**Background**

Inspection crews check girth welds on steel pipelines with an eight-channel ultrasonic flaw detector. Moving probes by hand gives uneven coverage and no record of position. They need a hand-pushed scanner that stays on the pipe, carries the probes round the weld and reports its travel.

**Goals**

- Fit every pipe from 159 to 324 mm across; stock sizes are 159, 168, 219, 273 and 324 mm. Walls are 10 to 14 mm.
- Inspect root and cap from both sides in one full turn, at 4 MHz.
- Resolve travel to 0.1 mm.
- Go on and off a pipe in a minute, by one gloved person without tools, with at most 60 N of hand force. Refitting for another pipe size may take hand tools.
- Need no more than 40 N to push round.

**Constraints**

- Weld caps are up to 30 mm wide and 3 mm high. The two pipes may be stepped by 1.5 mm.
- At most 400 mm along the pipe, and under 3 kg.
- Any hand control that fastens the scanner must stand 100 N.
- Outdoor use, -10 to 45 °C, IP54, with coupling gel, grinding dust and loose mill scale about.
- The detector has two probe leads, each with four 50 ohm coaxial lines rated 300 V and a keyed M15 push-pull plug. Its encoder lead is M12, four-pin, 5 V, 100 mA at most, for two quadrature signals.
- 60 a year, to order. Build cost is to stay under €4,000, with at most €3,000 of dedicated tooling in all.
- The maker is a small instrument firm with an assembly and bonding bench. Its regional suppliers cast, print, machine, mould, form sheet, wind springs, heat-treat, plate, anodise and assemble electronics.

**Design reasoning**

## What the pipe asks

The range changes the circumference by π × (324 − 159) = 518 mm, so whatever holds the scanner must adapt a lot. It must hold upside down, yet roll with 40 N. The weld leaves a 30 mm strip where nothing may touch. A 1.5 mm step tilts the carriage, and its far end magnifies the tilt.

## Staying on the pipe

| Option | For | Against |
|---|---|---|
| Magnetic wheels | Nothing round the pipe | Collect grinding dust and scale, which lift the probes |
| Link chain and screw | Light | Up to 518 mm of links to add or remove, then a screw to wind |
| Two sprung arms with toggle levers | Shut by hand in two strokes | More pieces; an elbow to set for each size |

I take the arms. On a 273 mm pipe each reaches 151° round from the top. Everything touching the pipe under clamp load rolls. Skids would carry about 330 N in all and drag with some 100 N at a friction of 0.3.

Each arm has an elbow with six notches, at −8.5, 0, 11, 22, 32 and 42°. A sprung strut covers the sizes between: it gives 13 mm inward and 2.5 mm outward. A rigid strut would need a fine adjustment on every pipe.

## The toggle and its forces

The strut spring has 3.5 mm wire, a 14 mm mean coil and 10.5 active coils, so about 52 N/mm. On the 273 mm pipe it is compressed 9.3 mm and pushes with 480 N.

- The strut acts 14 mm from the shoulder: 6.7 N m. The shut lever also presses on the arm's spool and adds 3.9 N m. At 120 mm, the 10.6 N m gives 88 N at the arm's wheels.
- Shut, the crank is 27° past centre. Opening takes 480 N × 9.2 mm / 200 mm = 22 N at the crossbar.
- A hand load of 100 N puts 100 × 200 / 16.6 = 1.2 kN into the strut.

That 1.2 kN bends the crank pin to about 380 MPa, so the pin is hardened 420; soft 303 would yield. The lever's two 2 mm plates are 21.5 mm deep and see 53 MPa there, and about 60 MPa through the crank pin's hole, so they can be aluminium.

The elbow's torque is 88 N × 165 mm = 14.5 N m on this pipe, and an estimated 39 N m at dead centre on the worst one. At 26 mm radius, that is 750 N on each square tooth flank, or some 500 MPa over 1.5 mm². Lower arm plates and thumb tabs are therefore hardened 420 too.

## A carriage that straddles the weld

Four 28 mm wheels stand with their treads 55 mm apart along the pipe. The treads are at the outer side of the hubs, because a wider stance tilts less at a step. Between the hubs 36 mm stays free. The centre frame clears the crown of the smallest pipe by 5.5 mm.

With the slides out, a 1.5 mm step dips the end block's far end by 3.2 × 1.5 = 4.8 mm. Its underside is hollowed to clear every pipe by about 6 mm.

## Probes that follow the surface

A spring straight above each acoustic block is the simple choice. But the block sits 43 mm from the weld, where the slide has only 8 mm of its length left. Instead, a fork reaches inward from a hinge at the slide's outer end. One spring presses its middle with 25 N, so the block gets 12.5 N. The block floats 3.5 mm up and 3 mm down, pitches 7° and rolls 5° each way. The fork's lower edge rises to 4 mm above the 273 mm pipe's crown at the outer end. At 3 mm it would touch the smallest pipes there by about 0.2 mm, with the slides fully out at a 1.5 mm step. Because the holder lies under the slide, the scanner stays 308 mm long, or 358 mm with both slides out.

Each block has four elements in two rows on an acrylic wedge. The front row's 70° beam enters 25 mm from the weld and meets the root of a 9 mm wall (9 × tan 70° = 25). The rear row's 65° beam enters 16 mm further back and reaches the cap after one bounce. Thicker walls need the blocks further out: 14 mm takes 14 mm of the slides' 25 mm.

A removable acrylic shoe takes the wear. It has the pipe's radius, so each pipe size needs its own pair. One drawing serves all five: the sole's radius is 79.5, 84, 109.5, 136.5 or 162 mm, and the ramps beside it start where its arc ends. The four pairs not in use come in the scanner's box.

## Counting travel

A sensor on a carriage wheel would save an arm, but it loses count if that wheel lifts. A separate knurled wheel of 80 mm circumference sits on a sprung arm, pressed by 8 N × 19 / 31.5 = 4.8 N. At 2,000 counts a turn it gives 0.04 mm. The magnet faces the sensor through a 0.8 mm aluminium wall, so no rotating seal is needed.

## Sixty a year: materials and processes

A casting die for the housing, at perhaps €20,000, breaks the tooling limit and adds €330 to each of a year's scanners. So shapes come from bar and sheet.

| Pieces | Material | Process and what it asks |
|---|---|---|
| Housing, centre frame, slides, saddle, end pieces, probe cases, rockers, encoder arm | 6061-T6 | Milled; rounded pocket corners |
| Lever and upper arm plates | 7075-T6 | Laser-cut; fitted holes reamed |
| Bracket and lower arm plates | 420 | Laser-cut, reamed, hardened |
| Tabs | 420 | Laser-cut, bent, hardened |
| Forks | 304 | Laser-cut, bent; pivots reamed in line |
| Spacers, studs, carriage axles | 303 | Turned; axles ground |
| Crank pins, band axles | 420 | Turned, hardened, ground |
| Pivot bushes | Phosphor bronze | Turned |
| Carriage and band wheels | Acetal; 7075-T6 | Turned; two bearing seats each |
| Wedges, shoes | Acrylic | Milled |
| Lid, socket angle, scales | 5052 | Laser-cut; angle bent once |
| Junction gasket | NBR | Laser-cut |

Steel for the levers and upper arms would weigh 2.8 times as much, and they hang on the pipe. All link plates are 2 mm and nest in three pairs, with 0.75 mm between neighbours.

Bought parts include the 685 bearings, screws, eye bolts, piezo elements, magnet, sockets and resins.

## Cables and sealing

Each probe's 6.5 mm cable loops behind the housing to its own push-pull socket, with slack for slide travel. The pulses touch no circuit board. The encoder has its own M12 socket, with a fuse and clamps on a small board behind a gasketed lid. Sensor and probes are potted.

## Building and servicing it

1. Fit bearings, wheels and axles to the centre frame, and screw it to the housing.
2. Bond and pot the acoustic blocks, hang them in their forks, and run the slides in from the ends.
3. Build the encoder, fit the end block over it and close the lid.
4. Stack each link on its far plate and close it with the near one.
5. Join band and carriage with two M5 screws.

Those two screws part them again for service, once the left probe's socket is freed from its angle, as its cable arches over the band. A shoe comes off with two M2.5 screws.

## Check against the brief

| Target | Verdict |
|---|---|
| Pipes 159 to 324 mm | To be tested at each notch's limits; each stock size has its pair of shoes |
| Stays on the pipe | Missed where a notch is set too loose, as the lever can then swing open |
| Root and cap, 10 to 14 mm walls | To be tested on reference welds, in one full turn with the 4 MHz elements; at 14 mm the rear beam's axis meets the weld's middle 2.5 mm below the surface |
| Eight channels, detector's leads | Met: two blocks of four elements; two keyed M15 sockets, each with four 50 ohm, 300 V contacts; a four-pin M12, where the encoder board takes 15 of the 100 mA |
| Travel to 0.1 mm | Met: 0.04 mm a count |
| One minute, no tools, 60 N | To be tested; 22 N to open on 273 mm, about 50 N estimated to shut on the worst size |
| 40 N push | To be tested; weight 22 N plus shoe drag 25 × 0.3 = 7.5 N |
| Cap 30 × 3 mm | Met: 36 mm free, 5.5 mm high |
| Step 1.5 mm | Met: with the slides fully out on the smallest pipes, the forks' outer ends clear by about 1 − 0.2 = 0.8 mm, as their edge is 1 mm higher than one that touches by 0.2 mm; the end block clears, with a 4.8 mm dip against 6 mm |
| 400 mm length | Met: 358 mm, without the detector's plugs |
| Under 3 kg | To be weighed; estimated 2.2 kg |
| 100 N on hand controls | To be tested; by calculation the lever plates hold, with 60 MPa against a yield of about 500, and so does the crank pin, with 380 MPa against over 1,000 when fully hardened |
| IP54, -10 to 45 °C | To be tested, with gel, grinding dust and mill scale |
| €4,000 and tooling | Not costed; bar, sheet and standard parts serve it, but suppliers' prices for pieces and tooling must be added up before release |

Weak spots, all of them still open:

- On a 324 mm pipe an estimated 13 N of sideways lean lifts a carriage wheel. The hand must push, not lean, and before release the wheels' 55 mm stance or the band's grip on that pipe must grow.
- A notch set too loose leaves the arm slack. Its lever can then swing open and let the scanner fall, so before release each lever must get a catch that holds it shut without the spring, stands 100 N and opens in a glove. Its shape has to be worked out, because the lever shuts anywhere from −2 to 17° depending on the pipe, and meets the arm's spool at a different place each time.
- At the strut's inner stop the spring reaches 1,150 N and about 960 MPa before curvature correction. It must therefore be shot peened and pressed solid once, and a wire grade chosen that keeps its length afterwards.

The model still lacks the lever catches, and the wider stance or firmer grip for 324 mm pipes.

design.py (build123d, millimetres) builds the pieces and their assembly, and ends with product, the parts list, where each made piece names the folder of its shop programs. Its other words: bodies: what moves as one, the first standing still; joins: how the copies of a body hold; joints: a tree, each at 0 in the pose drawn; stops: copies that meet at the end of a range; loops: pins that close a linkage; springs: their two ends; cables: drawn only; order: each copy with the way it comes from, and how far; show: about six seconds of the product at work; stands: false if it is held, hung or bolted down; mounted: what a wall, door or bench holds; yearly: how many are made in a year; spec: the ratings, loads, sizes and flows of such a product; drives: what moves each axis; tools: tool points with their payload. Part 1 of 3:

FILE: design.py
"""Hand-pushed ultrasonic scanner for girth welds on pipes of 159 to 324 mm.

A black carriage carries two floating acoustic blocks and a travel encoder. A band of two
toggle-clamped arms holds it on the pipe. In the carriage's frame x runs along the pipe from
the weld, y across it to the rear, and z up from the pipe's crown.
"""

from math import acos, asin, atan2, cos, degrees, dist, hypot, pi, radians, sin, sqrt, tan

from build123d import *


# ---------------------------------------------------------------- pipe and pose
PIPE_D, PIPE_WALL, PIPE_L, PIPE_START = 273, 9, 330, -138
PIPE_R = PIPE_D / 2
TILT = 24.5
ORBIT, SLIDE_OFF = 400, 400  # one turn and an overlap either way; how far it slides to come off the pipe

# ---------------------------------------------------------------- threads, fits, bearings
PITCH = {2.5: 0.45, 3: 0.5, 4: 0.7, 5: 0.8, 6: 1, 12: 1, 15: 1}  # M12 and M15 are the sockets' fine threads
CLEAR = {2.5: 2.7, 3: 3.4, 4: 4.3, 5: 5.3}
EDGE, PIN_EDGE, AXLE_EDGE = 0.3, 0.2, 0.5  # lead-ins on bores and spacers, on thin-walled pins, and on shafts
SLIP = 0.08  # a running fit, off the shaft; anodising takes up to 0.03 of it
BEARING_ID, BEARING_OD, BEARING_W, BEARING_RING = 5, 11, 5, 6.9  # 685-2RS
METAL_SEAT, PLASTIC_SEAT, BONDED_SEAT = 10.99, 10.94, 11.03  # for the outer ring: pressed, pressed, and with retaining compound
SHIM_D, SHIM_L = 6.8, 2  # spacer between inner rings
HUB_W = 2 * BEARING_W + SHIM_L
RIB_D = 9.5  # the rib between two outer rings
AXLE_D, AXLE_BORE = 4.99, 5.1  # ground to g6 for the inner rings
AXLE_END, AXLE_THREAD, AXLE_NUT_H = 6, 7.5, 4.7  # M5 with an ISO 4032 nut
WASHER_D, WASHER_T = 9, 0.8  # ISO 7089 M4

# ---------------------------------------------------------------- housing and centre frame
HOUSING_ENDS, HOUSING_W, HOUSING_H, HOUSING_Z = (-109, 96), 48, 25, 20
HOUSING_TOP = HOUSING_Z + HOUSING_H
CHANNEL_START, CHANNEL_W, CHANNEL_H, CHANNEL_R = 17, 39.4, 21.5, 5.5
GUIDE_START, GUIDE_W, GUIDE_R, LIP_H = 24, 43, 8.5, 1.4  # the channel's undercut, whose lips carry the slide
POCKET_X, POCKET_Y, POCKET_L, POCKET_W, POCKET_R = 9.5, 13, 10, 16, 3.5  # lighten the solid middle
WELL_END, WELL_H = 31, 10  # room for the wheels in the side walls
NOTCH_ROOTS, NOTCH_W, NOTCH_R = (-95, 77), 22, 3.5  # windows on the scales
GROOVE_START, GROOVE_W, GROOVE_H = 36, 31, 1  # room for the scales
TRAVEL = 25  # of each slide
CLAMP_Z, KEY_X, CLAMP_X, SLOT_W, SLOT_END_PLAY = 33, 42, 62, 4.6, 0.1  # stop screw and thumb screw in the rear wall
KEY_THREAD, KEY_SHANK = 5.5, 2.5  # ISO 2342 M4 x 8
DOWEL_D, DOWEL_L = 4, 12
DOWEL_PRESS, DOWEL_SLIP, DOWEL_RUN = 3.97, 4.02, 4.05  # reamed holes that grip, locate and run on it
FRAME_DOWELS = [(-12.5, 0), (12.5, 0)]
FRAME_SCREWS, FRAME_THREAD = [(0, -7), (0, 7)], 10
SADDLE_SCREWS, SADDLE_THREAD = [(0, -15), (0, 15)], 10  # the two screws that part band and carriage
OIL_HOLE, OIL_WASHER = (83, 19.5), (7, 3.2, 1)  # over the right guide; a screw closes it, and its nylon washer keeps the tip off the slide
FRAME_L, FRAME_W, FRAME_H, FRAME_R = 32, 64, 13, 2
FRAME_POCKET_Y, FRAME_POCKET_L, FRAME_POCKET_W, FRAME_FLOOR = 17.5, 26, 9, 2
FRAME_CBORE_D, FRAME_CBORE_H = 8, 4.5
WHEEL_D, WHEEL_Y, WHEEL_EDGE = 28, 27, 0.5
TREAD_W, WHEEL_HUB = 5, 26  # the tread is at the outer side, so that a step at the weld tilts the carriage least
WHEEL_X = FRAME_L / 2 + SHIM_L
WHEEL_Z = sqrt((PIPE_R + WHEEL_D / 2) ** 2 - WHEEL_Y**2) - PIPE_R
FRAME_AXLE_Z = WHEEL_Z - HOUSING_Z + FRAME_H
CARRIAGE_AXLE_L = 2 * (WHEEL_X + HUB_W + SHIM_L + AXLE_END)

# ---------------------------------------------------------------- slides, their ends and scales
HOLDER_X = 76  # middle of a probe holder; the slide's sizes start here
SLIDE_PLAY, SLIDE_NOSE = 0.1, 1  # in the channel, and the lead-in
SLIDE_ENDS, SLIDE_W, SLIDE_H = (-41, 44), GUIDE_W - SLIDE_PLAY, 20
SLIDE_Z = HOUSING_Z + LIP_H + SLIDE_PLAY / 2
SLIDE_TOP = SLIDE_Z + SLIDE_H
SLIDE_END = HOLDER_X + SLIDE_ENDS[1]
MOUTH_W, MOUTH_H, ROOM_W, ROOM_H = 39, 6, 31, 17  # the stepped channel inside
POST_D, POST_Z, POST_THREAD = 8, 25, 6  # hangs from the roof: it guides the float spring and ends the float upward
TONGUE_L, TONGUE_W, TONGUE_H, TONGUE_R = 8, ROOM_W - SLIDE_PLAY, ROOM_H - MOUTH_H, 1
TONGUE_TOP = SLIDE_Z + ROOM_H
TONGUE_SCREW_Z, TONGUE_THREAD, TOP_THREAD = 32, 8, 10
HANGER_L, HANGER_W, HANGER_R, HANGER_THREAD = 6, 8, 5.5, 6.5  # the tongue's leg, which carries the probe holder
HOME_SCREW, HOME_THREAD = (HOUSING_ENDS[1] + 2.8 - HOLDER_X, -18.5), 7  # its head meets the housing's end when the right slide is home
CAP_T, CAP_Z, CAP_CHAMFER = 8, 14, (4, 4 / tan(radians(30)))
SCALE_L, SCALE_W, SCALE_T, SCALE_R = 58, 30, 0.8, 1
SCALE_MIDDLES = {-1: -97, 1: 68}
TICK_STEP, TICK_COUNT, TICK_LENGTHS, TICK_W, TICK_DEPTH = 2, 26, (18, 10), 0.15, 0.3

# ---------------------------------------------------------------- probe holder and acoustic block
FORK_L, FORK_W, FORK_T, FORK_R = 74, 33, 1.5, 1.5
FORK_TOP, FORK_EDGES = 23, (1.5, 4)  # its web, and its lower edge at the inner and the outer end
PIVOT_X, PIVOT_Z = 33, 17  # the fork floats about the outer pair of screws, and the block pitches about the inner pair
PIVOT_SCREW, PIVOT_THREAD = dict(d=4, length=2, m=3, thread=4, head_d=6, head_h=1.5), 5  # shoulder screws with low heads
PIVOT_W = FORK_W - 2 * FORK_T - 0.4  # of what lies between the fork's legs
ROLL_Z, ROLL_HOLE, ROLL_SCREW = 11.5, 5.05, dict(d=5, length=12, m=4, thread=5, head_d=8, head_h=3.5)
ROLL_PLAY = 0.3  # between hanger and screw head
ROCKER_L, ROCKER_Z, ROCKER_H = ROLL_SCREW["length"] - ROLL_PLAY, 7.5, 12
ROCKER_END = SLIDE_ENDS[1] - HANGER_L - ROLL_PLAY / 2
GUIDE_PIN, FORK_HOLE = dict(d=4, length=6, m=3, thread=4, head_d=7, head_h=3), 6  # the pin ends the roll, and its washer the float downward
FORK_NOTCH_W, FORK_NOTCH_Z = 13, 11  # round the cable
FLOAT_SPRING = dict(wire=1.1, outer=10.5, active_coils=6, free_length=25, fitted_length=round(TONGUE_TOP - FORK_TOP, 2))  # 25 N, 12 N at the block
PROBE_X = HOLDER_X - PIVOT_X  # middle of an acoustic block; its nose lies between the wheels
CASE_L, CASE_W, CASE_Z, CASE_TOP, CASE_R = 50, 22, 3.5, 16, 2
BRIDGE_L, BRIDGE_TOP, BRIDGE_R, BRIDGE_CHAMFER = 7, 21.1, 3.5, 1.5  # takes the pivots; its top meets the fork at both ends of the pitch
CAVITY_L, CAVITY_W, CAVITY_TOP, CAVITY_R, CAVITY_LEDGE = 46, 18, 14.8, 3.5, 0.8
FILL_XS, FILL_D = (-18, 19), 3  # the potting goes in at one hole and the air out at the other
CABLE_D, CABLE_X, CABLE_Z = 6.5, 17, 9.75
BOOT_D, BOOT_L, PIEZO_WIRE_D = 8.5, 10, 0.5
WEDGE_W, WEDGE_LOW, WEDGE_R, SLIT_W, GLUE = 17.5, 5, 2.1, 2, 0.05  # the slit parts the two columns of elements
PIEZO_W, PIEZO_T, PIEZO_Y, PIEZO_Z, PIEZO_MARGIN = 7, 3, 4.8, 9.5, 0.5  # element with its backing
# Slides fully in, on a 9 mm wall: the front row's 70 degree shear wave enters 25 mm from the weld and meets the root;
# the rear row's 65 degree wave enters 41 mm from it and meets the cap after one bounce. The slides go out for thicker walls.
PIEZO_ROWS = ((-6, 52.5), (9, 50))  # place and wedge angle
SOLE_W, RAMP_ANGLE, SHOE_FLANGE = 17, 15, 1.5  # the ramps draw the gel under the sole
SHOE_SCREW_Y, SHOE_THREAD, SHOE_CBORE_D = 11.9, 5.5, 5.2
FLUTE_D, FLUTE_DEPTH, FLUTE_PITCH, FLUTE_COUNT = 4, 1.2, 4.2, 4  # scatter the sole's echo at the shoe's nose

# ---------------------------------------------------------------- end block and encoder; x from the slide's end
BLOCK_L, BLOCK_W, BLOCK_H, BLOCK_Z = 60, 48, 40, 4
ARCH_R, ARCH_TOP = 80, 7.5
LID_T, LID_R, LID_Z = 3, 1, 5
GASKET_T, GASKET_W, REBATE_DEPTH, REBATE_W = 1.5, 1.8, 1.2, 2  # squeezed by a fifth when the lid meets the block
BLOCK_REAR, BLOCK_TOP = BLOCK_W / 2 - LID_T, BLOCK_Z + BLOCK_H
ENCODER_Y, BAY_L, BAY_W, BAY_TOP, BAY_R = -7, 57.5, 28, 41.5, 5.5  # the encoder's bay
BOX_X, BOX_Z, BOX_L, BOX_H, BOX_FLOOR, BOX_R = 30, 25.5, 43, 29, 9.5, 3.5  # the junction box
PARTITION = BOX_FLOOR - ENCODER_Y - BAY_W / 2
LID_SCREW_XS, LID_SCREW_ZS, LID_THREAD = (4, 56), (11, 37), 7
LID_SCREWS = [(x, z) for x in LID_SCREW_XS for z in LID_SCREW_ZS]
LEAD_HOLE, LEAD_HOLE_D = (12.5, 15.5), 6  # the encoder's four wires and their plug pass the partition
LEAD_D, LEAD_SPREAD, LEAD_PADS, LEAD_UP = 0.8, 1, [3.6 * (k - 1.5) for k in range(4)], 7
MOUNT_T, MOUNT_W, MOUNT_Z, MOUNT_SCREW_ZS, MOUNT_THREAD = 8, BAY_W - SLIDE_PLAY, 7, (12.5, 32), 8
MOUNT_YS = (ENCODER_Y - BAY_W / 2, ENCODER_Y - BAY_W / 2 + MOUNT_W)
LUG_W, LUG_H, LUG_END = 10, 8, 17
ARM_PIVOT, ARM_START, ARM_L, ARM_W, ARM_Z = (13, 33.5), 17, 23, 22, 5
EAR_XS, EAR_H, EAR_GAP, ARM_PIN_L = (9.2, 22), 12, 10.1, 20
ARM_STEP = ARM_PIVOT[1] - EAR_H / 2
ARM_SPRING_X, SEAT_D, SEAT_DEPTH, ROOF_SEAT_DEPTH = 32, 7.5, 2, 1
ARM_SPRING = dict(wire=0.7, outer=7, active_coils=11, free_length=27, fitted_length=BAY_TOP + ROOF_SEAT_DEPTH - ARM_STEP + SEAT_DEPTH)
SENSOR_W, SENSOR_H, SENSOR_Z, SENSOR_R = 19, 19.5, 16, 2.1  # the sensor's pocket
SENSOR_LEDGE, SENSOR_DEPTHS, SENSOR_WALL, SENSOR_T, SENSOR_PLAY = 1, (3.8, 5.3), 0.8, 1, 0.4
MAGNET_D, MAGNET_H, MAGNET_ROOM_D = 6, 3, 9
SHAFT_HEAD_D, SHAFT_HEAD_L, SHAFT_NOSE = 8, 4.4, 0.5
MEASURE_D, MEASURE_W, MEASURE_EDGE = 80 / pi, 5, 1  # 80 mm a turn, 25 counts a millimetre
SHAFT_L = HUB_W + SHIM_L + MEASURE_W + AXLE_END
MEASURE_Z = sqrt((PIPE_R + MEASURE_D / 2) ** 2 - ENCODER_Y**2) - PIPE_R
JUNCTION_AT, JUNCTION_L, JUNCTION_H, JUNCTION_T, JUNCTION_Y = (37, 27.5), 26, 22, 1.6, 16.6
JUNCTION_PLUG = (26, 20.5)  # the mouth of its side-entry JST SH header, which faces the free part of the box
SOCKET_AT, SOCKET_THREAD = (30, 30), BLOCK_W / 2 - JUNCTION_Y
SOCKET_D, SOCKET_HOLE, SOCKET_HEX, SOCKET_HEX_H, SOCKET_NOSE, SOCKET_NUT = 12, 12.2, 15, 3, 9, (14, 3)  # M12 to IEC 61076-2-101
PANEL_X, PANEL_T, PANEL_R, PANEL_EDGE, PANEL_BOSS = 42, 3, 3, 4.8, 11  # the angle that holds the probe cables' sockets
COAX_SOCKETS = [(44, 13), (65, 6)]  # (y, z)
COAX_D, COAX_FLATS, COAX_PLAY, COAX_NOSE, COAX_BORE = 15, 13.5, 0.2, 8, 11  # M15 x 1 with two flats
COAX_FLANGE, COAX_BODY, COAX_NUT = (18, 2.5), (14, 26), (17, 3)

# ---------------------------------------------------------------- band; points are (y, z) of the front arm
PLATE_T, PLATE_GAP, SIDE_PLAY = 2, 0.75, 0.25
BRACKET_IN, LEVER_IN, ARM_IN = (9.25 + k * (PLATE_T + PLATE_GAP) for k in range(3))  # inner faces of the three pairs of plates
SHOULDER, LEVER_PIVOT = (-38, 44), (-43, 76)
FOOT_L, FOOT_H, SADDLE_H, SADDLE_BOSS = 36, 5, 12, 4
BRACKET_PILOTS = [(side * y, z) for y, z in (SHOULDER, LEVER_PIVOT) for side in (-1, 1)]
BRACKET_BOSS, BRACKET_DIP, HORN_R = 7, 71, 26
LEVER_L, LEVER_ANGLE, LEVER_BOSS, LEVER_BACK, LEVER_OPEN = 200, 218, 6.5, 15, 120
CRANK = (11, 12.5)  # the strut's pin on the lever, 27 degrees past centre when shut: it opens with 21 to 38 N at the crossbar
CRANK_BOSS, GRIP_D, GRIP_L = 6, 8, 28
SPOOL_ALONG, SPOOL_D, SPOOL_HUB, SPOOL_FLANGE = 149, 20, 11, 4
STUD, TIE, TRUNNION, ELBOW = (-20.5, -9), (-28, -39), (-51, -45), (-151, -182)  # from the shoulder
UPPER_PIVOTS = [(0, 0), TRUNNION, ELBOW]
UPPER_WINDOWS = [((-57, -26), (-90, -58), 20), ((-128, -101), (-150, -140), 20)]
STUD_D, STUD_L, SPACER_D, TIE_D = 9, ARM_IN - BRACKET_IN, 8, 6
PILOT_D, PILOT_HOLE, PILOT_L = 5.6, 5.7, 1.8  # spigots that keep each pair of plates in register
BUSH_HOLE, BUSH_FLANGE, BUSH_FLANGE_T, BUSH_BORE = 8, 10, 1, 4.1
PIVOT_BUSH_L, SHOULDER_BUSH_L = PLATE_GAP + PLATE_T + SIDE_PLAY, ARM_IN - BRACKET_IN + SIDE_PLAY
TRUNNION_A, TRUNNION_L = 10, 2 * (ARM_IN - PLATE_GAP)
EYE_D, EYE_W, EYE_BOLT_D, EYE_BOLT_L, EYE_BOLT_THREAD = 14, 7, 6, 100, 18  # DIN 444; its nut starts with the spring free
EYE_RING_L = LEVER_IN - EYE_W / 2 - 0.1
CUP_D, CUP_T, CUP_STEM, CUP_BORE, CUP_SINK, SEAT_WASHER = 17, 2, 9.6, 6.1, 0.5, (18, 6.4, 1.6)
CUP_X = sqrt((EYE_D / 2) ** 2 - (CUP_BORE / 2 + CUP_SINK) ** 2)  # the spring guide sits on the ball of the eye
# The strut's travel spans the step from one notch of the elbow to the next, so every pipe of the range has a notch.
# A notch too loose leaves the arm slack. In a notch too tight the spring still gives, as far as the shoulder opens, so the toggle can't overload the band.
STRUT_IN, STRUT_OUT = 13, 2.5
LOWER_L, LOWER_TIE, LOWER_TIP, LOWER_HUB = 177, (64, -15), 8, 10
NOTCH_ANGLES = (-8.5, 0, 11, 22, 32, 42)  # for pipes up to 324, 300, 270, 245, 210 and 175 mm
ELBOW_RANGE = NOTCH_ANGLES[0], NOTCH_ANGLES[-1]
SECTOR_R, SECTOR_ROOT, SECTOR_NOTCH_W, TOOTH_W = 26.7, 25.2, 2, 1.8  # square flanks lock the elbow both ways
SECTOR_FILLET, TOOTH_FILLET = 0.5, 0.3  # in the notches' corners and on the tooth's, and at the tooth's root
SECTOR_STOP_R, SECTOR_LUG_R = 30.5, 34
MARK_R, MARK_STEP = 24.5, 1.2  # a tick at each notch, the longer the larger its pipe; the tab's tooth is the pointer
PAWL = (-26.5, 19.5)  # from the elbow
TAB_W, TAB_HEAD_W, TAB_TOP, TAB_STAND, TAB_BOSS, TAB_R, TAB_RELIEF, TAB_LIFT = 2 * ARM_IN - 0.6, 38, 20, 6, 5.5, 3, 2, 10
TAB_HOLE = TIE_D + 0.2  # with room for the quench
TAB_SPRING = dict(wire=1.1, coil_r=4, turns=14, pitch=1.25, short_leg=15, long_leg=35, free=-90)
BAND_WHEEL_D, BAND_WHEEL_RIM, BAND_WHEEL_HUB, BAND_WHEEL_X = 42, 3, 16, 53
COLLAR_D, COLLAR_L, COLLAR_EDGE, TUBE_D = 11, 8, 1, 7
TUBE_L = BAND_WHEEL_X - SHIM_L - COLLAR_L - LEVER_IN - PLATE_T
BAND_AXLE_L = 2 * (BAND_WHEEL_X + HUB_W + SHIM_L + AXLE_END)


def polar(r, angle, origin=(0, 0)):
    return origin[0] + r * cos(radians(angle)), origin[1] + r * sin(radians(angle))


def moved(point, origin, angle=0):
    """A link's own point, when the link stands at origin and is turned by angle."""
    return polar(point[1], angle + 90, polar(point[0], angle, origin))


def heading(a, b):
    return degrees(atan2(b[1] - a[1], b[0] - a[0]))


def included(a, b, opposite):
    """The angle of a triangle between its sides a and b."""
    return degrees(acos((a * a + b * b - opposite * opposite) / (2 * a * b)))


def swing(ahead, beside, stop):
    """How far a corner turns about its pivot until it lies as far ahead as its stop."""
    return round(degrees(asin(stop / hypot(ahead, beside)) - atan2(ahead, beside)), 1)


def shoulder_angle(lever):
    """How far the arm stands open at an angle of the lever."""
    crank = moved(CRANK, LEVER_PIVOT, LEVER_ANGLE - lever)
    return heading((0, 0), TRUNNION) % 360 - heading(SHOULDER, crank) % 360 - included(hypot(*TRUNNION), dist(SHOULDER, crank), STRUT_L)


FLOAT_UP = swing(PIVOT_Z - POST_Z, PIVOT_X + POST_D / 2, PIVOT_Z - FORK_TOP)
FLOAT_DOWN = swing(POST_Z - GUIDE_PIN["length"] + WASHER_T - PIVOT_Z, PIVOT_X + WASHER_D / 2, FORK_TOP - FORK_T - PIVOT_Z)
ROLL_SWING = swing(-FORK_HOLE / 2, FORK_TOP - ROLL_Z, -GUIDE_PIN["d"] / 2)
PITCH_SWING = swing(BRIDGE_TOP - PIVOT_Z, BRIDGE_L / 2, FORK_TOP - FORK_T - PIVOT_Z)
ARM_SWING = swing(ARM_PIVOT[0] - EAR_XS[0], EAR_H / 2, ARM_PIVOT[0] - MOUNT_T)  # 7 mm up and 6 down at the wheel
CRANK_AT = moved(CRANK, LEVER_PIVOT, LEVER_ANGLE)
TRUNNION_AT, ELBOW_AT = moved(TRUNNION, SHOULDER), moved(ELBOW, SHOULDER)
PAWL_AT = moved(PAWL, ELBOW_AT)
SPOOL_AT = moved((SPOOL_ALONG, LEVER_BACK + SPOOL_D / 2), LEVER_PIVOT, LEVER_ANGLE)
SPOOL = (SPOOL_AT[0] - SHOULDER[0], SPOOL_AT[1] - SHOULDER[1])
STRUT_L, STRUT_ANGLE = dist(CRANK_AT, TRUNNION_AT), heading(CRANK_AT, TRUNNION_AT)
STRUT_SPRING = dict(wire=3.5, outer=17.5, active_coils=10.5, free_length=70, fitted_length=round(STRUT_L - CUP_X - CUP_T - TRUNNION_A / 2 - SEAT_WASHER[2], 2))
CUP_L = round(CUP_T + STRUT_SPRING["fitted_length"] - STRUT_IN, 1)
LOWER_ANGLE = heading(ELBOW_AT, (0, -PIPE_R)) - included(dist(ELBOW_AT, (0, -PIPE_R)), LOWER_L, PIPE_R + BAND_WHEEL_D / 2)
AXIS_HEIGHT = BAND_WHEEL_D / 2 - moved(moved(polar(LOWER_L, LOWER_ANGLE, ELBOW_AT), (0, PIPE_R)), (0, 0), TILT)[1]  # the front wheels are lowest
SHOULDER_OPEN = shoulder_angle(LEVER_OPEN)
TAB_LONG_HEADING = heading(PAWL, (0, 0)) + degrees(asin((TAB_SPRING["coil_r"] + (SPACER_D + TAB_SPRING["wire"]) / 2) / hypot(*PAWL)))
TAB_SHORT_HEADING = 90 + degrees(asin((TAB_STAND - TAB_SPRING["wire"] / 2 - TAB_SPRING["coil_r"]) / TAB_SPRING["short_leg"]))
TAB_SPRING_WRAP = 360 * TAB_SPRING["turns"] + TAB_LONG_HEADING + 180 - TAB_SHORT_HEADING

# ================================================================ features that many pieces share
UP, DOWN, REAR, FRONT, RIGHT, LEFT = (0, 0, 1), (0, 0, -1), (0, 1, 0), (0, -1, 0), (1, 0, 0), (-1, 0, 0)
ON_BASE = (Align.CENTER, Align.CENTER, Align.MIN)


def block(xs, ys, zs, mode=Mode.ADD):
    with Locations((min(xs), min(ys), min(zs))):
        Box(max(xs) - min(xs), max(ys) - min(ys), max(zs) - min(zs), align=Align.MIN, mode=mode)


def about(width, middle=0):
    return middle - width / 2, middle + width / 2


def bore(at, into, d, depth):
    with Locations(Plane(at, z_dir=into)):
        Cylinder(d / 2, depth, align=ON_BASE, mode=Mode.SUBTRACT)


def core_depth(m, depth):
    """How deep the tap drill goes under a blind thread."""
    return depth + 2 * PITCH[m]


def blind_thread(at, into, m, depth):
    bore(at, into, m, depth)
    bore(at, into, m - PITCH[m], core_depth(m, depth))


def circles(part, d):
    return part.edges().filter_by(GeomType.CIRCLE).filter_by(lambda edge: abs(2 * edge.radius - d) < 1e-4)


def belt(wheels):
    """The face inside a taut line that runs anticlockwise round circles (x, y, r); r < 0 is a hollow, 0 a corner."""
    runs = []
    for a, b in zip(wheels, wheels[1:] + wheels[:1]):
        normal = heading(a, b) - degrees(acos((a[2] - b[2]) / dist(a[:2], b[:2])))
        runs.append((polar(a[2], normal, a), polar(b[2], normal, b)))
    with BuildSketch() as face:
        with BuildLine():
            for wheel, (start, end), (_, before) in zip(wheels, runs, runs[-1:] + runs):
                if wheel[2]:
                    sense = 1 if wheel[2] > 0 else -1
                    sweep = sense * (heading(wheel, start) - heading(wheel, before)) % 360
                    ThreePointArc(before, polar(abs(wheel[2]), heading(wheel, before) + sense * sweep / 2, wheel), start)
                Line(start, end)
        make_face()
    return face.sketch


def sleeve(outside, inside, length, edge=EDGE):
    """A spacer, ring or tube along z; a bore of a thread's size is tapped through."""
    with BuildPart() as piece:
        Cylinder(outside / 2, length, align=ON_BASE)
        Hole(inside / 2)
        if edge:
            chamfer(circles(piece, outside), edge)
    return piece.part


# ================================================================ carriage
def make_housing():
    """Origin: on its underside, over the weld."""
    with BuildPart() as housing:
        block(HOUSING_ENDS, about(HOUSING_W), (0, HOUSING_H))
        for side, end, root in zip((-1, 1), HOUSING_ENDS, NOTCH_ROOTS):
            beyond = end + side * 10
            for start, width, radius, low, high in (
                    (side * CHANNEL_START, CHANNEL_W, CHANNEL_R, 0, CHANNEL_H), (side * GUIDE_START, GUIDE_W, GUIDE_R, LIP_H, CHANNEL_H),
                    (side * GROOVE_START, GROOVE_W, CHANNEL_R, 0, CHANNEL_H + GROOVE_H), (root, NOTCH_W, NOTCH_R, 0, HOUSING_H)):
                with BuildSketch(Plane.XY.offset(low)):
                    with Locations(((start + beyond) / 2, 0)):
                        RectangleRounded(abs(beyond - start), width, radius)
                extrude(amount=high - low, mode=Mode.SUBTRACT)
            block((side * CHANNEL_START, side * WELL_END), about(HOUSING_W), (0, WELL_H), Mode.SUBTRACT)
            with BuildSketch(Plane.XZ.offset(-HOUSING_W / 2)):
                with Locations((side * (KEY_X + CLAMP_X + TRAVEL) / 2, CLAMP_Z - HOUSING_Z)):
                    SlotOverall(CLAMP_X + TRAVEL - KEY_X + 4 + SLOT_END_PLAY, SLOT_W)
            extrude(amount=(HOUSING_W - GUIDE_W) / 2, mode=Mode.SUBTRACT)
        with BuildSketch():
            with GridLocations(2 * POCKET_X, 2 * POCKET_Y, 2, 2):
                RectangleRounded(POCKET_L, POCKET_W, POCKET_R)
        extrude(amount=CHANNEL_H, mode=Mode.SUBTRACT)
        for x, y in FRAME_DOWELS:
            bore((x, y, 0), UP, DOWEL_PRESS, HOUSING_H)
        for x, y in FRAME_SCREWS:
            blind_thread((x, y, 0), UP, 4, FRAME_THREAD)
        for x, y in SADDLE_SCREWS:
            blind_thread((x, y, HOUSING_H), DOWN, 5, SADDLE_THREAD)
        bore((*OIL_HOLE, HOUSING_H), DOWN, 3, HOUSING_H - CHANNEL_H)
    return housing.part


def make_centre_frame():
    """Origin: the middle of its underside."""
    with BuildPart() as frame:
        with BuildSketch():
            RectangleRounded(FRAME_L, FRAME_W, FRAME_R)
        extrude(amount=FRAME_H)
        with BuildSketch(Plane.XY.offset(FRAME_FLOOR)):
            with GridLocations(0, 2 * FRAME_POCKET_Y, 1, 2):
                RectangleRounded(FRAME_POCKET_L, FRAME_POCKET_W, POCKET_R)
        extrude(amount=FRAME_H, mode=Mode.SUBTRACT)
        for x, y in FRAME_DOWELS:
            bore((x, y, 0), UP, DOWEL_SLIP, FRAME_H)
        with Locations(Plane((0, 0, 0), z_dir=DOWN, x_dir=RIGHT)):
            with Locations(*FRAME_SCREWS):
                CounterBoreHole(CLEAR[4] / 2, FRAME_CBORE_D / 2, FRAME_CBORE_H)
        for y in (-WHEEL_Y, WHEEL_Y):
            bore((-FRAME_L / 2, y, FRAME_AXLE_Z), RIGHT, BEARING_ID, FRAME_L)
    return frame.part


def bearing_seats(seat):
    """Two seats for 685 bearings with a rib between them, in a hub that stands on z = 0."""
    bore((0, 0, 0), UP, RIB_D, HUB_W)
    bore((0, 0, 0), UP, seat, BEARING_W)
    bore((0, 0, HUB_W), DOWN, seat, BEARING_W)


def seat_mouths(part, seat):
    return circles(part, seat).sort_by(Axis.Z)[::3]


def make_carriage_wheel():
    with BuildPart() as wheel:
        Cylinder(WHEEL_D / 2, TREAD_W, align=ON_BASE)
        chamfer(circles(wheel, WHEEL_D), WHEEL_EDGE)
        Cylinder(WHEEL_HUB / 2, HUB_W, align=ON_BASE)
        chamfer(wheel.edges().sort_by(Axis.Z)[-1], WHEEL_EDGE)
        bearing_seats(PLASTIC_SEAT)
        chamfer(seat_mouths(wheel, PLASTIC_SEAT), EDGE)
    return wheel.part


def axle(length):
    """Ground to the bearings' bore, with M5 on both ends."""
    with BuildPart() as rod:
        Cylinder(AXLE_D / 2, length, align=ON_BASE)
        chamfer(circles(rod, AXLE_D), AXLE_EDGE)
    return rod.part


def make_carriage_axle():
    return axle(CARRIAGE_AXLE_L)


def make_bearing_spacer():
    return sleeve(SHIM_D, AXLE_BORE, SHIM_L, 0)


def make_slide():
    """Origin: on its underside, over the middle of the probe holder. Both walls are drilled, so that one piece serves left and right."""
    with BuildPart() as slide:
        block(SLIDE_ENDS, about(SLIDE_W), (0, SLIDE_H))
        chamfer(slide.edges().filter_by(Axis.Z).group_by(Axis.X)[0], SLIDE_NOSE)
        block(SLIDE_ENDS, about(MOUTH_W), (0, MOUTH_H), Mode.SUBTRACT)
        block(SLIDE_ENDS, about(ROOM_W), (0, ROOM_H), Mode.SUBTRACT)
        with Locations((0, 0, POST_Z - SLIDE_Z)):
            Cylinder(POST_D / 2, TONGUE_TOP - POST_Z, align=ON_BASE)
        blind_thread((0, 0, POST_Z - SLIDE_Z), UP, GUIDE_PIN["m"], POST_THREAD)
        for x, z, d in ((KEY_X - HOLDER_X, CLAMP_Z, 4), (CLAMP_X - HOLDER_X, CLAMP_Z, 4), (SLIDE_ENDS[1] - TONGUE_L / 2, TONGUE_SCREW_Z, CLEAR[3])):
            bore((x, -SLIDE_W / 2, z - SLIDE_Z), REAR, d, SLIDE_W)
        bore((SLIDE_ENDS[1] - TONGUE_L / 2, 0, SLIDE_H), DOWN, CLEAR[3], SLIDE_H)
        blind_thread((*HOME_SCREW, SLIDE_H), DOWN, 3, HOME_THREAD)
    return slide.part


def tongue_sketch(with_hanger):
    low = TONGUE_TOP - TONGUE_H
    with BuildSketch(Plane.YZ) as sketch:
        with Locations((0, low + TONGUE_H / 2)):
            RectangleRounded(TONGUE_W, TONGUE_H, TONGUE_R)
        if with_hanger:
            with Locations((0, (ROLL_Z + low) / 2)):
                SlotCenterToCenter(low - ROLL_Z, HANGER_W, rotation=90)
            fillet([v for v in sketch.vertices() if abs(v.Y - low) < 1e-6 and abs(v.X) < HANGER_W], HANGER_R)
    return sketch.sketch


def tongue():
    """It is screwed into the slide's end, and its leg hangs down for the roll axis."""
    extrude(tongue_sketch(False), amount=-TONGUE_L)
    extrude(tongue_sketch(True), amount=-HANGER_L)
    for side in (-1, 1):
        blind_thread((-TONGUE_L / 2, side * TONGUE_W / 2, TONGUE_SCREW_Z), (0, -side, 0), 3, TONGUE_THREAD)
    blind_thread((-HANGER_L, 0, ROLL_Z), RIGHT, ROLL_SCREW["m"], HANGER_THREAD)


def make_end_cap():
    """Origin: in the face that meets the slide, at the level of the pipe's crown."""
    with BuildPart() as cap:
        with BuildSketch(Plane.XZ):
            Polygon((0, CAP_Z), (CAP_T - CAP_CHAMFER[0], CAP_Z), (CAP_T, CAP_Z + CAP_CHAMFER[1]), (CAP_T, SLIDE_TOP), (0, SLIDE_TOP), align=None)
        extrude(amount=SLIDE_W / 2, both=True)
        tongue()
    return cap.part


def ticks():
    """Place and length of each tick: every 2 mm, and a long one every 10."""
    return [((k - (TICK_COUNT - 1) / 2) * TICK_STEP, TICK_LENGTHS[k % 5 > 0]) for k in range(TICK_COUNT)]


def make_scale():
    with BuildPart() as plate:
        with BuildSketch():
            RectangleRounded(SCALE_L, SCALE_W, SCALE_R)
        extrude(amount=SCALE_T)
        with BuildSketch(Plane.XY.offset(SCALE_T)):
            for x, length in ticks():
                with Locations((x, 0)):
                    Rectangle(TICK_W, length)
        extrude(amount=-TICK_DEPTH, mode=Mode.SUBTRACT)
    return plate.part


# ================================================================ probe holder and acoustic block; origins lie at the level of the pipe's crown
def fork_leg(side, cable_notch):
    """Seen from the front, up to the web; y is the height above the pipe's crown."""
    inner, outer = -side * FORK_L / 2, side * FORK_L / 2
    with BuildSketch() as leg:
        Polygon(*[(inner, FORK_EDGES[0]), (outer, FORK_EDGES[1]), (outer, FORK_TOP), (inner, FORK_TOP)][::side], align=None)
        fillet(leg.vertices().sort_by(Axis.Y)[:2], FORK_R)
        if cable_notch:
            with Locations((side * (CABLE_X - PIVOT_X), 0)):
                SlotCenterToCenter(2 * FORK_NOTCH_Z, FORK_NOTCH_W, rotation=90, mode=Mode.SUBTRACT)
    return leg.sketch


def fork(side):
    """A channel, open toward the pipe. The float spring presses on the middle of its web."""
    with BuildPart() as channel:
        extrude(Plane.XZ * fork_leg(side, False), amount=FORK_W / 2, dir=FRONT)
        extrude(Plane.XZ * fork_leg(side, True), amount=FORK_W / 2, dir=REAR)
        fillet(channel.edges().filter_by(Axis.X).group_by(Axis.Z)[-1].filter_by(lambda edge: abs(edge.center().Y) > 1), FORK_R + FORK_T)
        with BuildSketch(Plane.YZ):
            RectangleRounded(FORK_W - 2 * FORK_T, 2 * (FORK_TOP - FORK_T), FORK_R)
        extrude(amount=FORK_L, both=True, mode=Mode.SUBTRACT)
        bore((0, 0, 0), UP, FORK_HOLE, FORK_TOP)
        for x in (-PIVOT_X, PIVOT_X):
            bore((x, -FORK_W / 2, PIVOT_Z), REAR, DOWEL_RUN, FORK_W)
    return channel.part


def make_right_fork():
    return fork(1)


def make_left_fork():
    return fork(-1)


def pivot_threads(x):
    for side in (-1, 1):
        blind_thread((x, side * PIVOT_W / 2, PIVOT_Z), (0, -side, 0), PIVOT_SCREW["m"], PIVOT_THREAD)


def make_rocker():
    """It rolls on a shoulder screw in the hanger, and carries the fork on two more."""
    with BuildPart() as rocker:
        block((ROCKER_END - ROCKER_L, ROCKER_END), about(PIVOT_W), (ROCKER_Z, ROCKER_Z + ROCKER_H))
        bore((ROCKER_END, 0, ROLL_Z), LEFT, ROLL_HOLE, ROCKER_L)
        pivot_threads(PIVOT_X)
    return rocker.part


def case_outline():
    with BuildSketch() as outline:
        RectangleRounded(CASE_L, CASE_W, CASE_R)
        Rectangle(BRIDGE_L, PIVOT_W)
        fillet([v for v in outline.vertices() if abs(v.X) < BRIDGE_L and abs(v.Y) < CASE_W / 2 + 1], BRIDGE_R)
    return outline.sketch


def cavity_outline(wider=0):
    with BuildSketch() as outline:
        RectangleRounded(CAVITY_L + 2 * wider, CAVITY_W + 2 * wider, CAVITY_R + wider)
    return outline.sketch


def probe_case(side):
    """A cup that the wedge closes from below, with blind threads only; the cable leaves at the rear."""
    with BuildPart() as case:
        extrude(Plane.XY.offset(CASE_Z) * case_outline(), amount=CASE_TOP - CASE_Z)
        block(about(BRIDGE_L), about(PIVOT_W), (CASE_TOP, BRIDGE_TOP))
        chamfer(case.edges().filter_by(Axis.X).group_by(Axis.Z)[-1], BRIDGE_CHAMFER)
        extrude(cavity_outline(), amount=CAVITY_TOP, mode=Mode.SUBTRACT)
        extrude(cavity_outline(CAVITY_LEDGE), amount=WEDGE_LOW, mode=Mode.SUBTRACT)
        for x in FILL_XS:
            bore((x, 0, CASE_Z), UP, FILL_D, CASE_TOP)
        bore((CABLE_X, 0, CABLE_Z), REAR, BOOT_D, CASE_W)
        pivot_threads(0)
        for y in (-SHOE_SCREW_Y, SHOE_SCREW_Y):
            blind_thread((0, y, CASE_Z), UP, 2.5, SHOE_THREAD)
        if side < 0:
            mirror(about=Plane.YZ, mode=Mode.REPLACE)
    return case.part


def make_right_probe_case():
    return probe_case(1)


def make_left_probe_case():
    return probe_case(-1)


def wedge_ridges():
    """The corners of the wedge's top from +x to -x: each row's face, and a slope behind it that lies along the beam."""
    corners = []
    for x, angle in reversed(PIEZO_ROWS):
        corners += [(x + (PIEZO_Z - WEDGE_LOW) / tan(radians(angle)), WEDGE_LOW), polar(PIEZO_W / 2 + PIEZO_MARGIN, 180 - angle, (x, PIEZO_Z))]
    return [*corners, (corners[-1][0] - (corners[-1][1] - WEDGE_LOW) * tan(radians(angle)), WEDGE_LOW)]


def make_wedge():
    """Its flange is bonded into the case's rebate, flush with the rim. The beams run toward -x."""
    half = CAVITY_L / 2 - CAVITY_R
    with BuildPart() as wedge:
        with BuildSketch(Plane.XZ) as section:
            Polygon((-half - 1, CASE_Z), (half, CASE_Z), (half, WEDGE_LOW), *wedge_ridges(), (-half - 1, WEDGE_LOW), align=None)
            fillet([v for v in section.vertices() if abs(v.Y - WEDGE_LOW) < 1e-6 and abs(v.X) < half], WEDGE_R)
        extrude(amount=WEDGE_W / 2, both=True)
        block(about(CAVITY_L), about(SLIT_W), (WEDGE_LOW, CAVITY_TOP), Mode.SUBTRACT)
        extrude(Plane.XY.offset(CASE_Z) * cavity_outline(CAVITY_LEDGE - GLUE), amount=WEDGE_LOW - CASE_Z)
    return wedge.part


def sole_section(pipe_r=PIPE_R):
    """(y, z) from the middle outward: the pipe's arc ends at the first point, and the ramp at the second."""
    edge = SOLE_W / 2, sqrt(pipe_r**2 - (SOLE_W / 2) ** 2) - pipe_r
    return edge, (CASE_W / 2, edge[1] + (CASE_W - SOLE_W) / 2 * tan(radians(RAMP_ANGLE)))


def flutes():
    return [(FLUTE_DEPTH - (CASE_L + FLUTE_D) / 2, FLUTE_PITCH * (k - (FLUTE_COUNT - 1) / 2)) for k in range(FLUTE_COUNT)]


def make_shoe(pipe_r=PIPE_R):
    """It takes the wear and has the pipe's radius: each pipe size has its own pair, laid on the wedges with grease and held by two screws."""
    (y, z), (ramp_y, ramp_z) = sole_section(pipe_r)
    flange = CASE_Z - SHOE_FLANGE
    with BuildPart() as shoe:
        with BuildSketch(Plane.YZ):
            with BuildLine():
                Polyline((y, z), (ramp_y, ramp_z), (ramp_y, flange), (PIVOT_W, flange), (PIVOT_W, CASE_Z), (0, CASE_Z))
                mirror(about=Plane.YZ)
                ThreePointArc((-y, z), (0, 0), (y, z))
            make_face()
        extrude(amount=CASE_L, both=True)
        extrude(case_outline(), amount=CASE_TOP, both=True, mode=Mode.INTERSECT)
        for point in flutes():
            bore((*point, CASE_Z), DOWN, FLUTE_D, CASE_TOP)
        for screw_y in (-SHOE_SCREW_Y, SHOE_SCREW_Y):
            bore((0, screw_y, flange), UP, CLEAR[2.5], SHOE_FLANGE)
            bore((0, screw_y, flange), DOWN, SHOE_CBORE_D, CASE_Z)
    return shoe.part


def element_places():
    return [Pos(x, y, PIEZO_Z) * Rot(0, angle, 0) for x, angle in PIEZO_ROWS for y in (-PIEZO_Y, PIEZO_Y)]


def spring_tube(spring):
    """The room that a coil spring takes as fitted."""
    return sleeve(spring["outer"], spring["outer"] - 2 * spring["wire"], spring["fitted_length"], 0)


def make_float_spring():
    return spring_tube(FLOAT_SPRING)


def make_encoder_spring():
    return spring_tube(ARM_SPRING)


# ================================================================ end block; origins lie in the slide's end face, at the level of the pipe's crown
def box_outline(wider):
    with BuildSketch() as outline:
        with Locations((BOX_X, BOX_Z)):
            RectangleRounded(BOX_L + 2 * wider, BOX_H + 2 * wider, BOX_R + wider)
    return outline.sketch


def make_end_block():
    with BuildPart() as body:
        block((0, BLOCK_L), (-BLOCK_W / 2, BLOCK_REAR), (BLOCK_Z, BLOCK_TOP))
        bore((0, 0, ARCH_TOP - ARCH_R), RIGHT, 2 * ARCH_R, BLOCK_L)
        with BuildSketch():
            with Locations((0, ENCODER_Y)):
                RectangleRounded(2 * BAY_L, BAY_W, BAY_R)
        extrude(amount=BAY_TOP, mode=Mode.SUBTRACT)
        for wider, depth in ((0, BLOCK_REAR - BOX_FLOOR), (REBATE_W, REBATE_DEPTH)):
            extrude(Plane.XZ.offset(-BLOCK_REAR) * box_outline(wider), amount=depth, mode=Mode.SUBTRACT)
        bore((ARM_SPRING_X, ENCODER_Y, BAY_TOP), UP, SEAT_D, ROOF_SEAT_DEPTH)
        bore((LEAD_HOLE[0], ENCODER_Y, LEAD_HOLE[1]), REAR, LEAD_HOLE_D, BLOCK_W)
        for z in MOUNT_SCREW_ZS:
            bore((MOUNT_T / 2, ENCODER_Y, z), FRONT, CLEAR[3], BLOCK_W)
        for x, z in LID_SCREWS:
            blind_thread((x, BLOCK_REAR, z), FRONT, 3, LID_THREAD)
    return body.part


def make_mount_plate():
    """Its tongue goes into the slide, its plate into the end block, and its lug carries the encoder arm."""
    with BuildPart() as mount:
        block((0, MOUNT_T), MOUNT_YS, (MOUNT_Z, BAY_TOP))
        block((MOUNT_T, LUG_END), about(LUG_W, ENCODER_Y), about(LUG_H, ARM_PIVOT[1]))
        tongue()
        blind_thread((-TONGUE_L / 2, 0, TONGUE_TOP), DOWN, 3, TOP_THREAD)
        bore((ARM_PIVOT[0], MOUNT_YS[0], ARM_PIVOT[1]), REAR, DOWEL_PRESS, MOUNT_W)
        for z in MOUNT_SCREW_ZS:
            blind_thread((MOUNT_T / 2, MOUNT_YS[0], z), REAR, 3, MOUNT_THREAD)
    return mount.part


def make_encoder_arm():
    """The sensor's pocket and the magnet's bore are parted by a thin wall. The ears' corners meet the mount plate at both ends of the swing."""
    end = ARM_START + ARM_L
    with BuildPart() as arm:
        block(EAR_XS, about(ARM_W), about(EAR_H, ARM_PIVOT[1]))
        block(EAR_XS, about(EAR_GAP), about(EAR_H, ARM_PIVOT[1]), Mode.SUBTRACT)
        block((ARM_START, end), about(ARM_W), (ARM_Z, ARM_STEP))
        for depth, ledge in zip(SENSOR_DEPTHS, (0, SENSOR_LEDGE)):
            with BuildSketch(Plane.YZ.offset(ARM_START)):
                with Locations((0, SENSOR_Z)):
                    RectangleRounded(SENSOR_W - 2 * ledge, SENSOR_H - 2 * ledge, SENSOR_R)
            extrude(amount=depth, mode=Mode.SUBTRACT)
        bore((end, 0, MEASURE_Z), LEFT, BONDED_SEAT, HUB_W)
        chamfer(circles(arm, BONDED_SEAT).sort_by(Axis.X)[-1], EDGE)
        bore((end, 0, MEASURE_Z), LEFT, MAGNET_ROOM_D, ARM_L - SENSOR_DEPTHS[1] - SENSOR_WALL)
        bore((ARM_SPRING_X, 0, ARM_STEP), DOWN, SEAT_D, SEAT_DEPTH)
        bore((ARM_PIVOT[0], -ARM_W / 2, ARM_PIVOT[1]), REAR, DOWEL_RUN, ARM_W)
    return arm.part


def make_encoder_shaft():
    """Origin: the shoulder that meets the inner bearing. The magnet is bonded into its head; M5 on the other end."""
    with BuildPart() as shaft:
        Cylinder(AXLE_D / 2, SHAFT_L, align=ON_BASE)
        chamfer(shaft.edges().sort_by(Axis.Z)[-1], AXLE_EDGE)
        with Locations((0, 0, -SHAFT_HEAD_L)):
            Cylinder(SHIM_D / 2, SHAFT_HEAD_L, align=ON_BASE)
            Cylinder(SHAFT_HEAD_D / 2, SHAFT_HEAD_L - SHAFT_NOSE, align=ON_BASE)
        bore((0, 0, -SHAFT_HEAD_L), UP, MAGNET_D + GLUE, MAGNET_H)
    return shaft.part


def make_encoder_wheel():
    """Its tread is finely knurled."""
    return sleeve(MEASURE_D, BEARING_ID, MEASURE_W, MEASURE_EDGE)


def make_encoder_board():
    """Its parts face the magnet."""
    with BuildPart() as board:
        with BuildSketch():
            RectangleRounded(SENSOR_W - SENSOR_PLAY, SENSOR_H - SENSOR_PLAY, SENSOR_R)
        extrude(amount=SENSOR_T)
    return board.part


def make_junction_board():
    """Origin: its middle, on the side that faces the socket."""
    with BuildPart() as board:
        with BuildSketch():
            RectangleRounded(JUNCTION_L, JUNCTION_H, SENSOR_R)
        extrude(amount=JUNCTION_T)
    return board.part


def make_junction_lid():
    """Lies flat, outside down. The socket is turned to suit the board and held by its nut."""
    with BuildPart() as lid:
        with BuildSketch():
            with Locations((BLOCK_L / 2, (LID_Z + BLOCK_TOP) / 2)):
                RectangleRounded(BLOCK_L, BLOCK_TOP - LID_Z, LID_R)
            with Locations(*LID_SCREWS):
                Circle(CLEAR[3] / 2, mode=Mode.SUBTRACT)
            with Locations(SOCKET_AT):
                Circle(SOCKET_HOLE / 2, mode=Mode.SUBTRACT)
        extrude(amount=LID_T)
    return lid.part


def with_flats(play=0):
    """The section of a coaxial socket's threaded nose."""
    with BuildSketch() as section:
        Circle((COAX_D + play) / 2)
        Rectangle(2 * COAX_D, COAX_FLATS + play, mode=Mode.INTERSECT)
    return section.sketch


def panel_heights():
    return LID_SCREW_ZS[0] - PANEL_EDGE, LID_SCREW_ZS[1] + PANEL_EDGE


def panel_flange():
    """(y, z) of the leg that stands out from the lid, from the end of the bend."""
    root, (low, high) = BLOCK_W / 2 + PANEL_T + PANEL_R, panel_heights()
    with BuildSketch() as flange:
        add(belt([(root, high, 0), (root, low, 0), *((*point, PANEL_BOSS) for point in COAX_SOCKETS)]))
        with Locations(*COAX_SOCKETS):
            add(with_flats(COAX_PLAY), mode=Mode.SUBTRACT)
    return flange.sketch


def make_socket_angle():
    """Two of the lid's screws hold it. Its sockets open away from the weld, for the flaw detector's cables."""
    lid, corner, (low, high) = BLOCK_W / 2, PANEL_T + PANEL_R, panel_heights()
    with BuildPart() as angle:
        block((PANEL_X, BLOCK_L), (lid, lid + corner), (low, high))
        fillet(angle.edges().filter_by(Axis.Z).group_by(Axis.X)[0].sort_by(Axis.Y)[0], corner - 1e-3)
        with BuildSketch():
            with Locations((PANEL_X + PANEL_T, lid + PANEL_T)):
                RectangleRounded(BLOCK_L, BLOCK_L, PANEL_R, align=Align.MIN)
        extrude(amount=BLOCK_TOP, mode=Mode.SUBTRACT)
        extrude(Plane.YZ.offset(PANEL_X) * panel_flange(), amount=PANEL_T, dir=RIGHT)
        for z in LID_SCREW_ZS:
            bore((LID_SCREW_XS[1], lid, z), REAR, CLEAR[3], PANEL_T)
    return angle.part


def make_junction_gasket():
    with BuildPart() as gasket:
        with BuildSketch():
            add(box_outline(GASKET_W))
            add(box_outline(0), mode=Mode.SUBTRACT)
        extrude(amount=GASKET_T)
    return gasket.part


# ================================================================ band; plates lie flat, with the band's (y, z) as their x and y
def link_plate(outline, holes, windows=()):
    with BuildPart() as plate:
        with BuildSketch():
            add(outline)
            for point, d in holes:
                with Locations(point):
                    Circle(d / 2, mode=Mode.SUBTRACT)
            for a, b, width in windows:
                with Locations(((a[0] + b[0]) / 2, (a[1] + b[1]) / 2)):
                    SlotCenterToCenter(dist(a, b), width, rotation=heading(a, b), mode=Mode.SUBTRACT)
        extrude(amount=PLATE_T)
    return plate.part


def with_rear_half(front):
    """The whole outline, from its front half listed from the top down."""
    return front + [(-y, z, r) for y, z, r in reversed(front)]


def saddle_outline():
    top = HOUSING_TOP + SADDLE_H
    return belt(with_rear_half([(-26, top - 5, 5), (*SHOULDER, SADDLE_BOSS), (-HOUSING_W / 2 - 1.5, HOUSING_TOP - 5.5, -5.5)]))

def make_saddle():
    """The web parts the bracket plates, locates them on its pilots and takes the shoulder screws; the foot is dowelled and screwed to the housing."""
    with BuildPart() as saddle:
        extrude(saddle_outline(), amount=BRACKET_IN, both=True)
        block(about(HOUSING_W), (HOUSING_TOP, HOUSING_TOP + FOOT_H), about(FOOT_L))
        with Locations(*((side * SHOULDER[0], SHOULDER[1]) for side in (-1, 1))):
            Cylinder(PILOT_D / 2, 2 * (BRACKET_IN + PILOT_L))
            chamfer(circles(saddle, PILOT_D).filter_by(lambda edge: abs(edge.center().Z) > BRACKET_IN + 1), PIN_EDGE)
            Hole(4 / 2)
        for x, y in SADDLE_SCREWS:
            bore((y, HOUSING_TOP, x), REAR, CLEAR[5], SADDLE_H)
        for x, y in FRAME_DOWELS:
            bore((y, HOUSING_TOP, x), REAR, DOWEL_SLIP, FOOT_H)
    return saddle.part


def make_bracket_plate():
    """Each horn stops its arm's stud when the lever is fully open."""
    horn = heading((0, 0), STUD) - SHOULDER_OPEN - degrees(asin(STUD_D / 2 / hypot(*STUD)))
    foot = HOUSING_TOP + FOOT_H + 0.3
    outline = belt(with_rear_half([
        (-20, BRACKET_DIP + 10, -10), (*LEVER_PIVOT, BRACKET_BOSS), (*CRANK_AT, -6),
        (*moved((HORN_R - 3, -3), SHOULDER, horn), 3), (*moved((BRACKET_BOSS + 4, 3), SHOULDER, horn), -3),
        (*SHOULDER, BRACKET_BOSS), (-HOUSING_W / 2 - 1, foot - 2, -2)]))
    return link_plate(outline, [(point, PILOT_HOLE) for point in BRACKET_PILOTS])


def make_lever_plate():
    """Origin: its pivot; x runs to the crossbar."""
    outline = belt([(0, 0, LEVER_BOSS), (LEVER_L, 0, LEVER_BOSS), (SPOOL_ALONG + 6, LEVER_BACK - 20, 20), (CRANK[0] + 25, LEVER_BACK + 40, -40), (*CRANK, CRANK_BOSS)])
    return link_plate(outline, [((0, 0), BUSH_HOLE), (CRANK, CLEAR[4]), ((LEVER_L, 0), PILOT_HOLE)])


def make_upper_arm_plate():
    """Origin: the shoulder. The edge above the pawl's pin stops the tab when it is pressed."""
    pawl, back_r = moved(PAWL, ELBOW), 98
    outline = belt([
        (0, 0, 8), (-30, -52, 58), (*moved((back_r - TAB_STAND, TAB_TOP + 2), pawl, -TAB_LIFT), back_r), (*pawl, TAB_STAND),
        (*ELBOW, 9), (-25, -180, -112), (-48, -50, 10), (*TIE, 9)])
    return link_plate(outline, [(p, BUSH_HOLE) for p in UPPER_PIVOTS] + [(p, PILOT_HOLE) for p in (STUD, TIE, SPOOL)] + [(pawl, CLEAR[4])], UPPER_WINDOWS)


def notch_headings():
    """Where the notches lie on the lower arm, from the largest pipe's to the smallest's."""
    return [180 - LOWER_ANGLE - angle for angle in NOTCH_ANGLES]


def elbow_marks():
    return [(polar(MARK_R, way), polar(MARK_R - MARK_STEP * (len(NOTCH_ANGLES) + 1 - k), way)) for k, way in enumerate(notch_headings())]


def lower_arm_outline():
    """A lug ends the notched sector one way and a long tooth the other."""
    last = notch_headings()[0]
    lug = heading((0, 0), PAWL) - degrees(asin(TAB_BOSS / hypot(*PAWL))) - LOWER_ANGLE - ELBOW_RANGE[1]
    stop = [moved((r, SECTOR_NOTCH_W / 2), (0, 0), last) for r in (SECTOR_ROOT - 1, SECTOR_STOP_R)]
    corners = [polar(SECTOR_LUG_R, lug - 10), polar(SECTOR_LUG_R, lug), (0, 0), *stop, polar(SECTOR_STOP_R, last + 10)]
    with BuildSketch() as outline:
        with BuildLine():
            CenterArc((0, 0), SECTOR_R, lug, last + 5 - lug)
            Polyline(polar(SECTOR_R, last + 5), (0, 0), polar(SECTOR_R, lug))
        make_face()
        add(belt([(LOWER_L, 0, LOWER_TIP), (92, 150, -160), (14, LOWER_HUB + 14, -15), *[(*c, 0) for c in corners], (60, 270, 296)]))
        with Locations(*(Rot(0, 0, notch) * Pos(SECTOR_ROOT, 0) for notch in notch_headings())):
            RectangleRounded(SECTOR_STOP_R - SECTOR_ROOT, SECTOR_NOTCH_W, SECTOR_FILLET, align=(Align.MIN, Align.CENTER), mode=Mode.SUBTRACT)
    return outline.sketch


def make_lower_arm_plate():
    """Origin: the elbow; x runs to the axle."""
    with BuildPart() as plate:
        add(link_plate(lower_arm_outline(), [((0, 0), PILOT_HOLE), (LOWER_TIE, PILOT_HOLE), ((LOWER_L, 0), AXLE_BORE)]))
        with BuildSketch(Plane.XY.offset(PLATE_T)):
            for a, b in elbow_marks():
                with Locations(a):
                    Rectangle(dist(a, b), TICK_W, rotation=heading(a, b), align=(Align.MIN, Align.CENTER))
        extrude(amount=-TICK_DEPTH, mode=Mode.SUBTRACT)
    return plate.part


def tab_ear():
    """Origin: the pawl's pin. The lower corner is the square tooth that stands in the sector."""
    outside, tip, root = -TAB_STAND - PLATE_T, -PAWL[0] - SECTOR_ROOT - 0.05, -PAWL[0] - SECTOR_R - 0.2
    low, high = about(TOOTH_W, -PAWL[1])
    tooth = [(tip - SECTOR_FILLET, y, SECTOR_FILLET) for y in (low + SECTOR_FILLET, high - SECTOR_FILLET)]
    return belt([(outside, low, 0), *tooth, (root + TOOTH_FILLET, high + TOOTH_FILLET, -TOOTH_FILLET), (0, -10, 0), (0, 0, TAB_BOSS), (outside, TAB_BOSS, 0)])


def tab_head():
    """The thumb's plate, seen from outside: x across the band, y above the pin."""
    with BuildSketch() as head:
        with Locations((0, TAB_TOP)):
            RectangleRounded(TAB_HEAD_W, TAB_TOP - TAB_BOSS - TAB_RELIEF, 1.5, align=(Align.CENTER, Align.MAX))
        Rectangle(TAB_W - 2 * (TAB_R + PLATE_T), TAB_TOP, align=(Align.CENTER, Align.MIN))
    return head.sketch


def make_tab():
    outside = -TAB_STAND - PLATE_T
    with BuildPart() as tab:
        with BuildSketch(Plane.XZ):
            with Locations((outside, 0)):
                RectangleRounded(TAB_W, TAB_W, TAB_R + PLATE_T, align=(Align.MIN, Align.CENTER))
            with Locations((-TAB_STAND, 0)):
                RectangleRounded(TAB_W, TAB_W - 2 * PLATE_T, TAB_R, align=(Align.MIN, Align.CENTER), mode=Mode.SUBTRACT)
        extrude(amount=2 * TAB_TOP, both=True)
        extrude(tab_ear(), amount=TAB_W, both=True, mode=Mode.INTERSECT)
        extrude(Plane((-TAB_STAND, 0, 0), x_dir=UP, z_dir=LEFT) * tab_head(), amount=PLATE_T)
        bore((0, 0, -TAB_W / 2), UP, TAB_HOLE, TAB_W)
    return tab.part


def tab_spring_legs():
    """Tip and root of the long leg, then root and tip of the short one. The long leg lies on the elbow's spacer, the short one behind the tab."""
    r, rise = TAB_SPRING["coil_r"], TAB_SPRING["pitch"] * TAB_SPRING_WRAP / 360
    long_root, short_root = polar(r, TAB_LONG_HEADING - 90), polar(r, TAB_SHORT_HEADING + 90)
    return [(*polar(TAB_SPRING["long_leg"], TAB_LONG_HEADING, long_root), rise / 2), (*long_root, rise / 2), (*short_root, -rise / 2), (*polar(TAB_SPRING["short_leg"], TAB_SHORT_HEADING, short_root), -rise / 2)]


def make_tab_spring():
    wire, r = TAB_SPRING["wire"], TAB_SPRING["coil_r"]
    long_tip, long_root, short_root, short_tip = tab_spring_legs()
    with BuildPart() as spring:
        Cylinder(r + wire / 2, long_root[2] - short_root[2] + wire + 0.02)
        for root, tip in ((long_root, long_tip), (short_root, short_tip)):
            with Locations(Plane(root, z_dir=Vector(tip) - Vector(root))):
                Cylinder(wire / 2 - 0.005, dist(root, tip), align=ON_BASE)
        Hole(r - wire / 2)
    return spring.part


def pilots(piece, *ends):
    """A spigot on each of these ends of a spacer, and the thread through it."""
    for z, direction in ends:
        with Locations(Plane((0, 0, z), z_dir=direction)):
            Cylinder(PILOT_D / 2, PILOT_L, align=ON_BASE)
        chamfer(circles(piece, PILOT_D).sort_by(Axis((0, 0, 0), direction))[-1], PIN_EDGE)
    Hole(4 / 2)


def spacer(length):
    with BuildPart() as piece:
        Cylinder(SPACER_D / 2, length, align=ON_BASE)
        pilots(piece, (0, DOWN), (length, UP))
    return piece.part
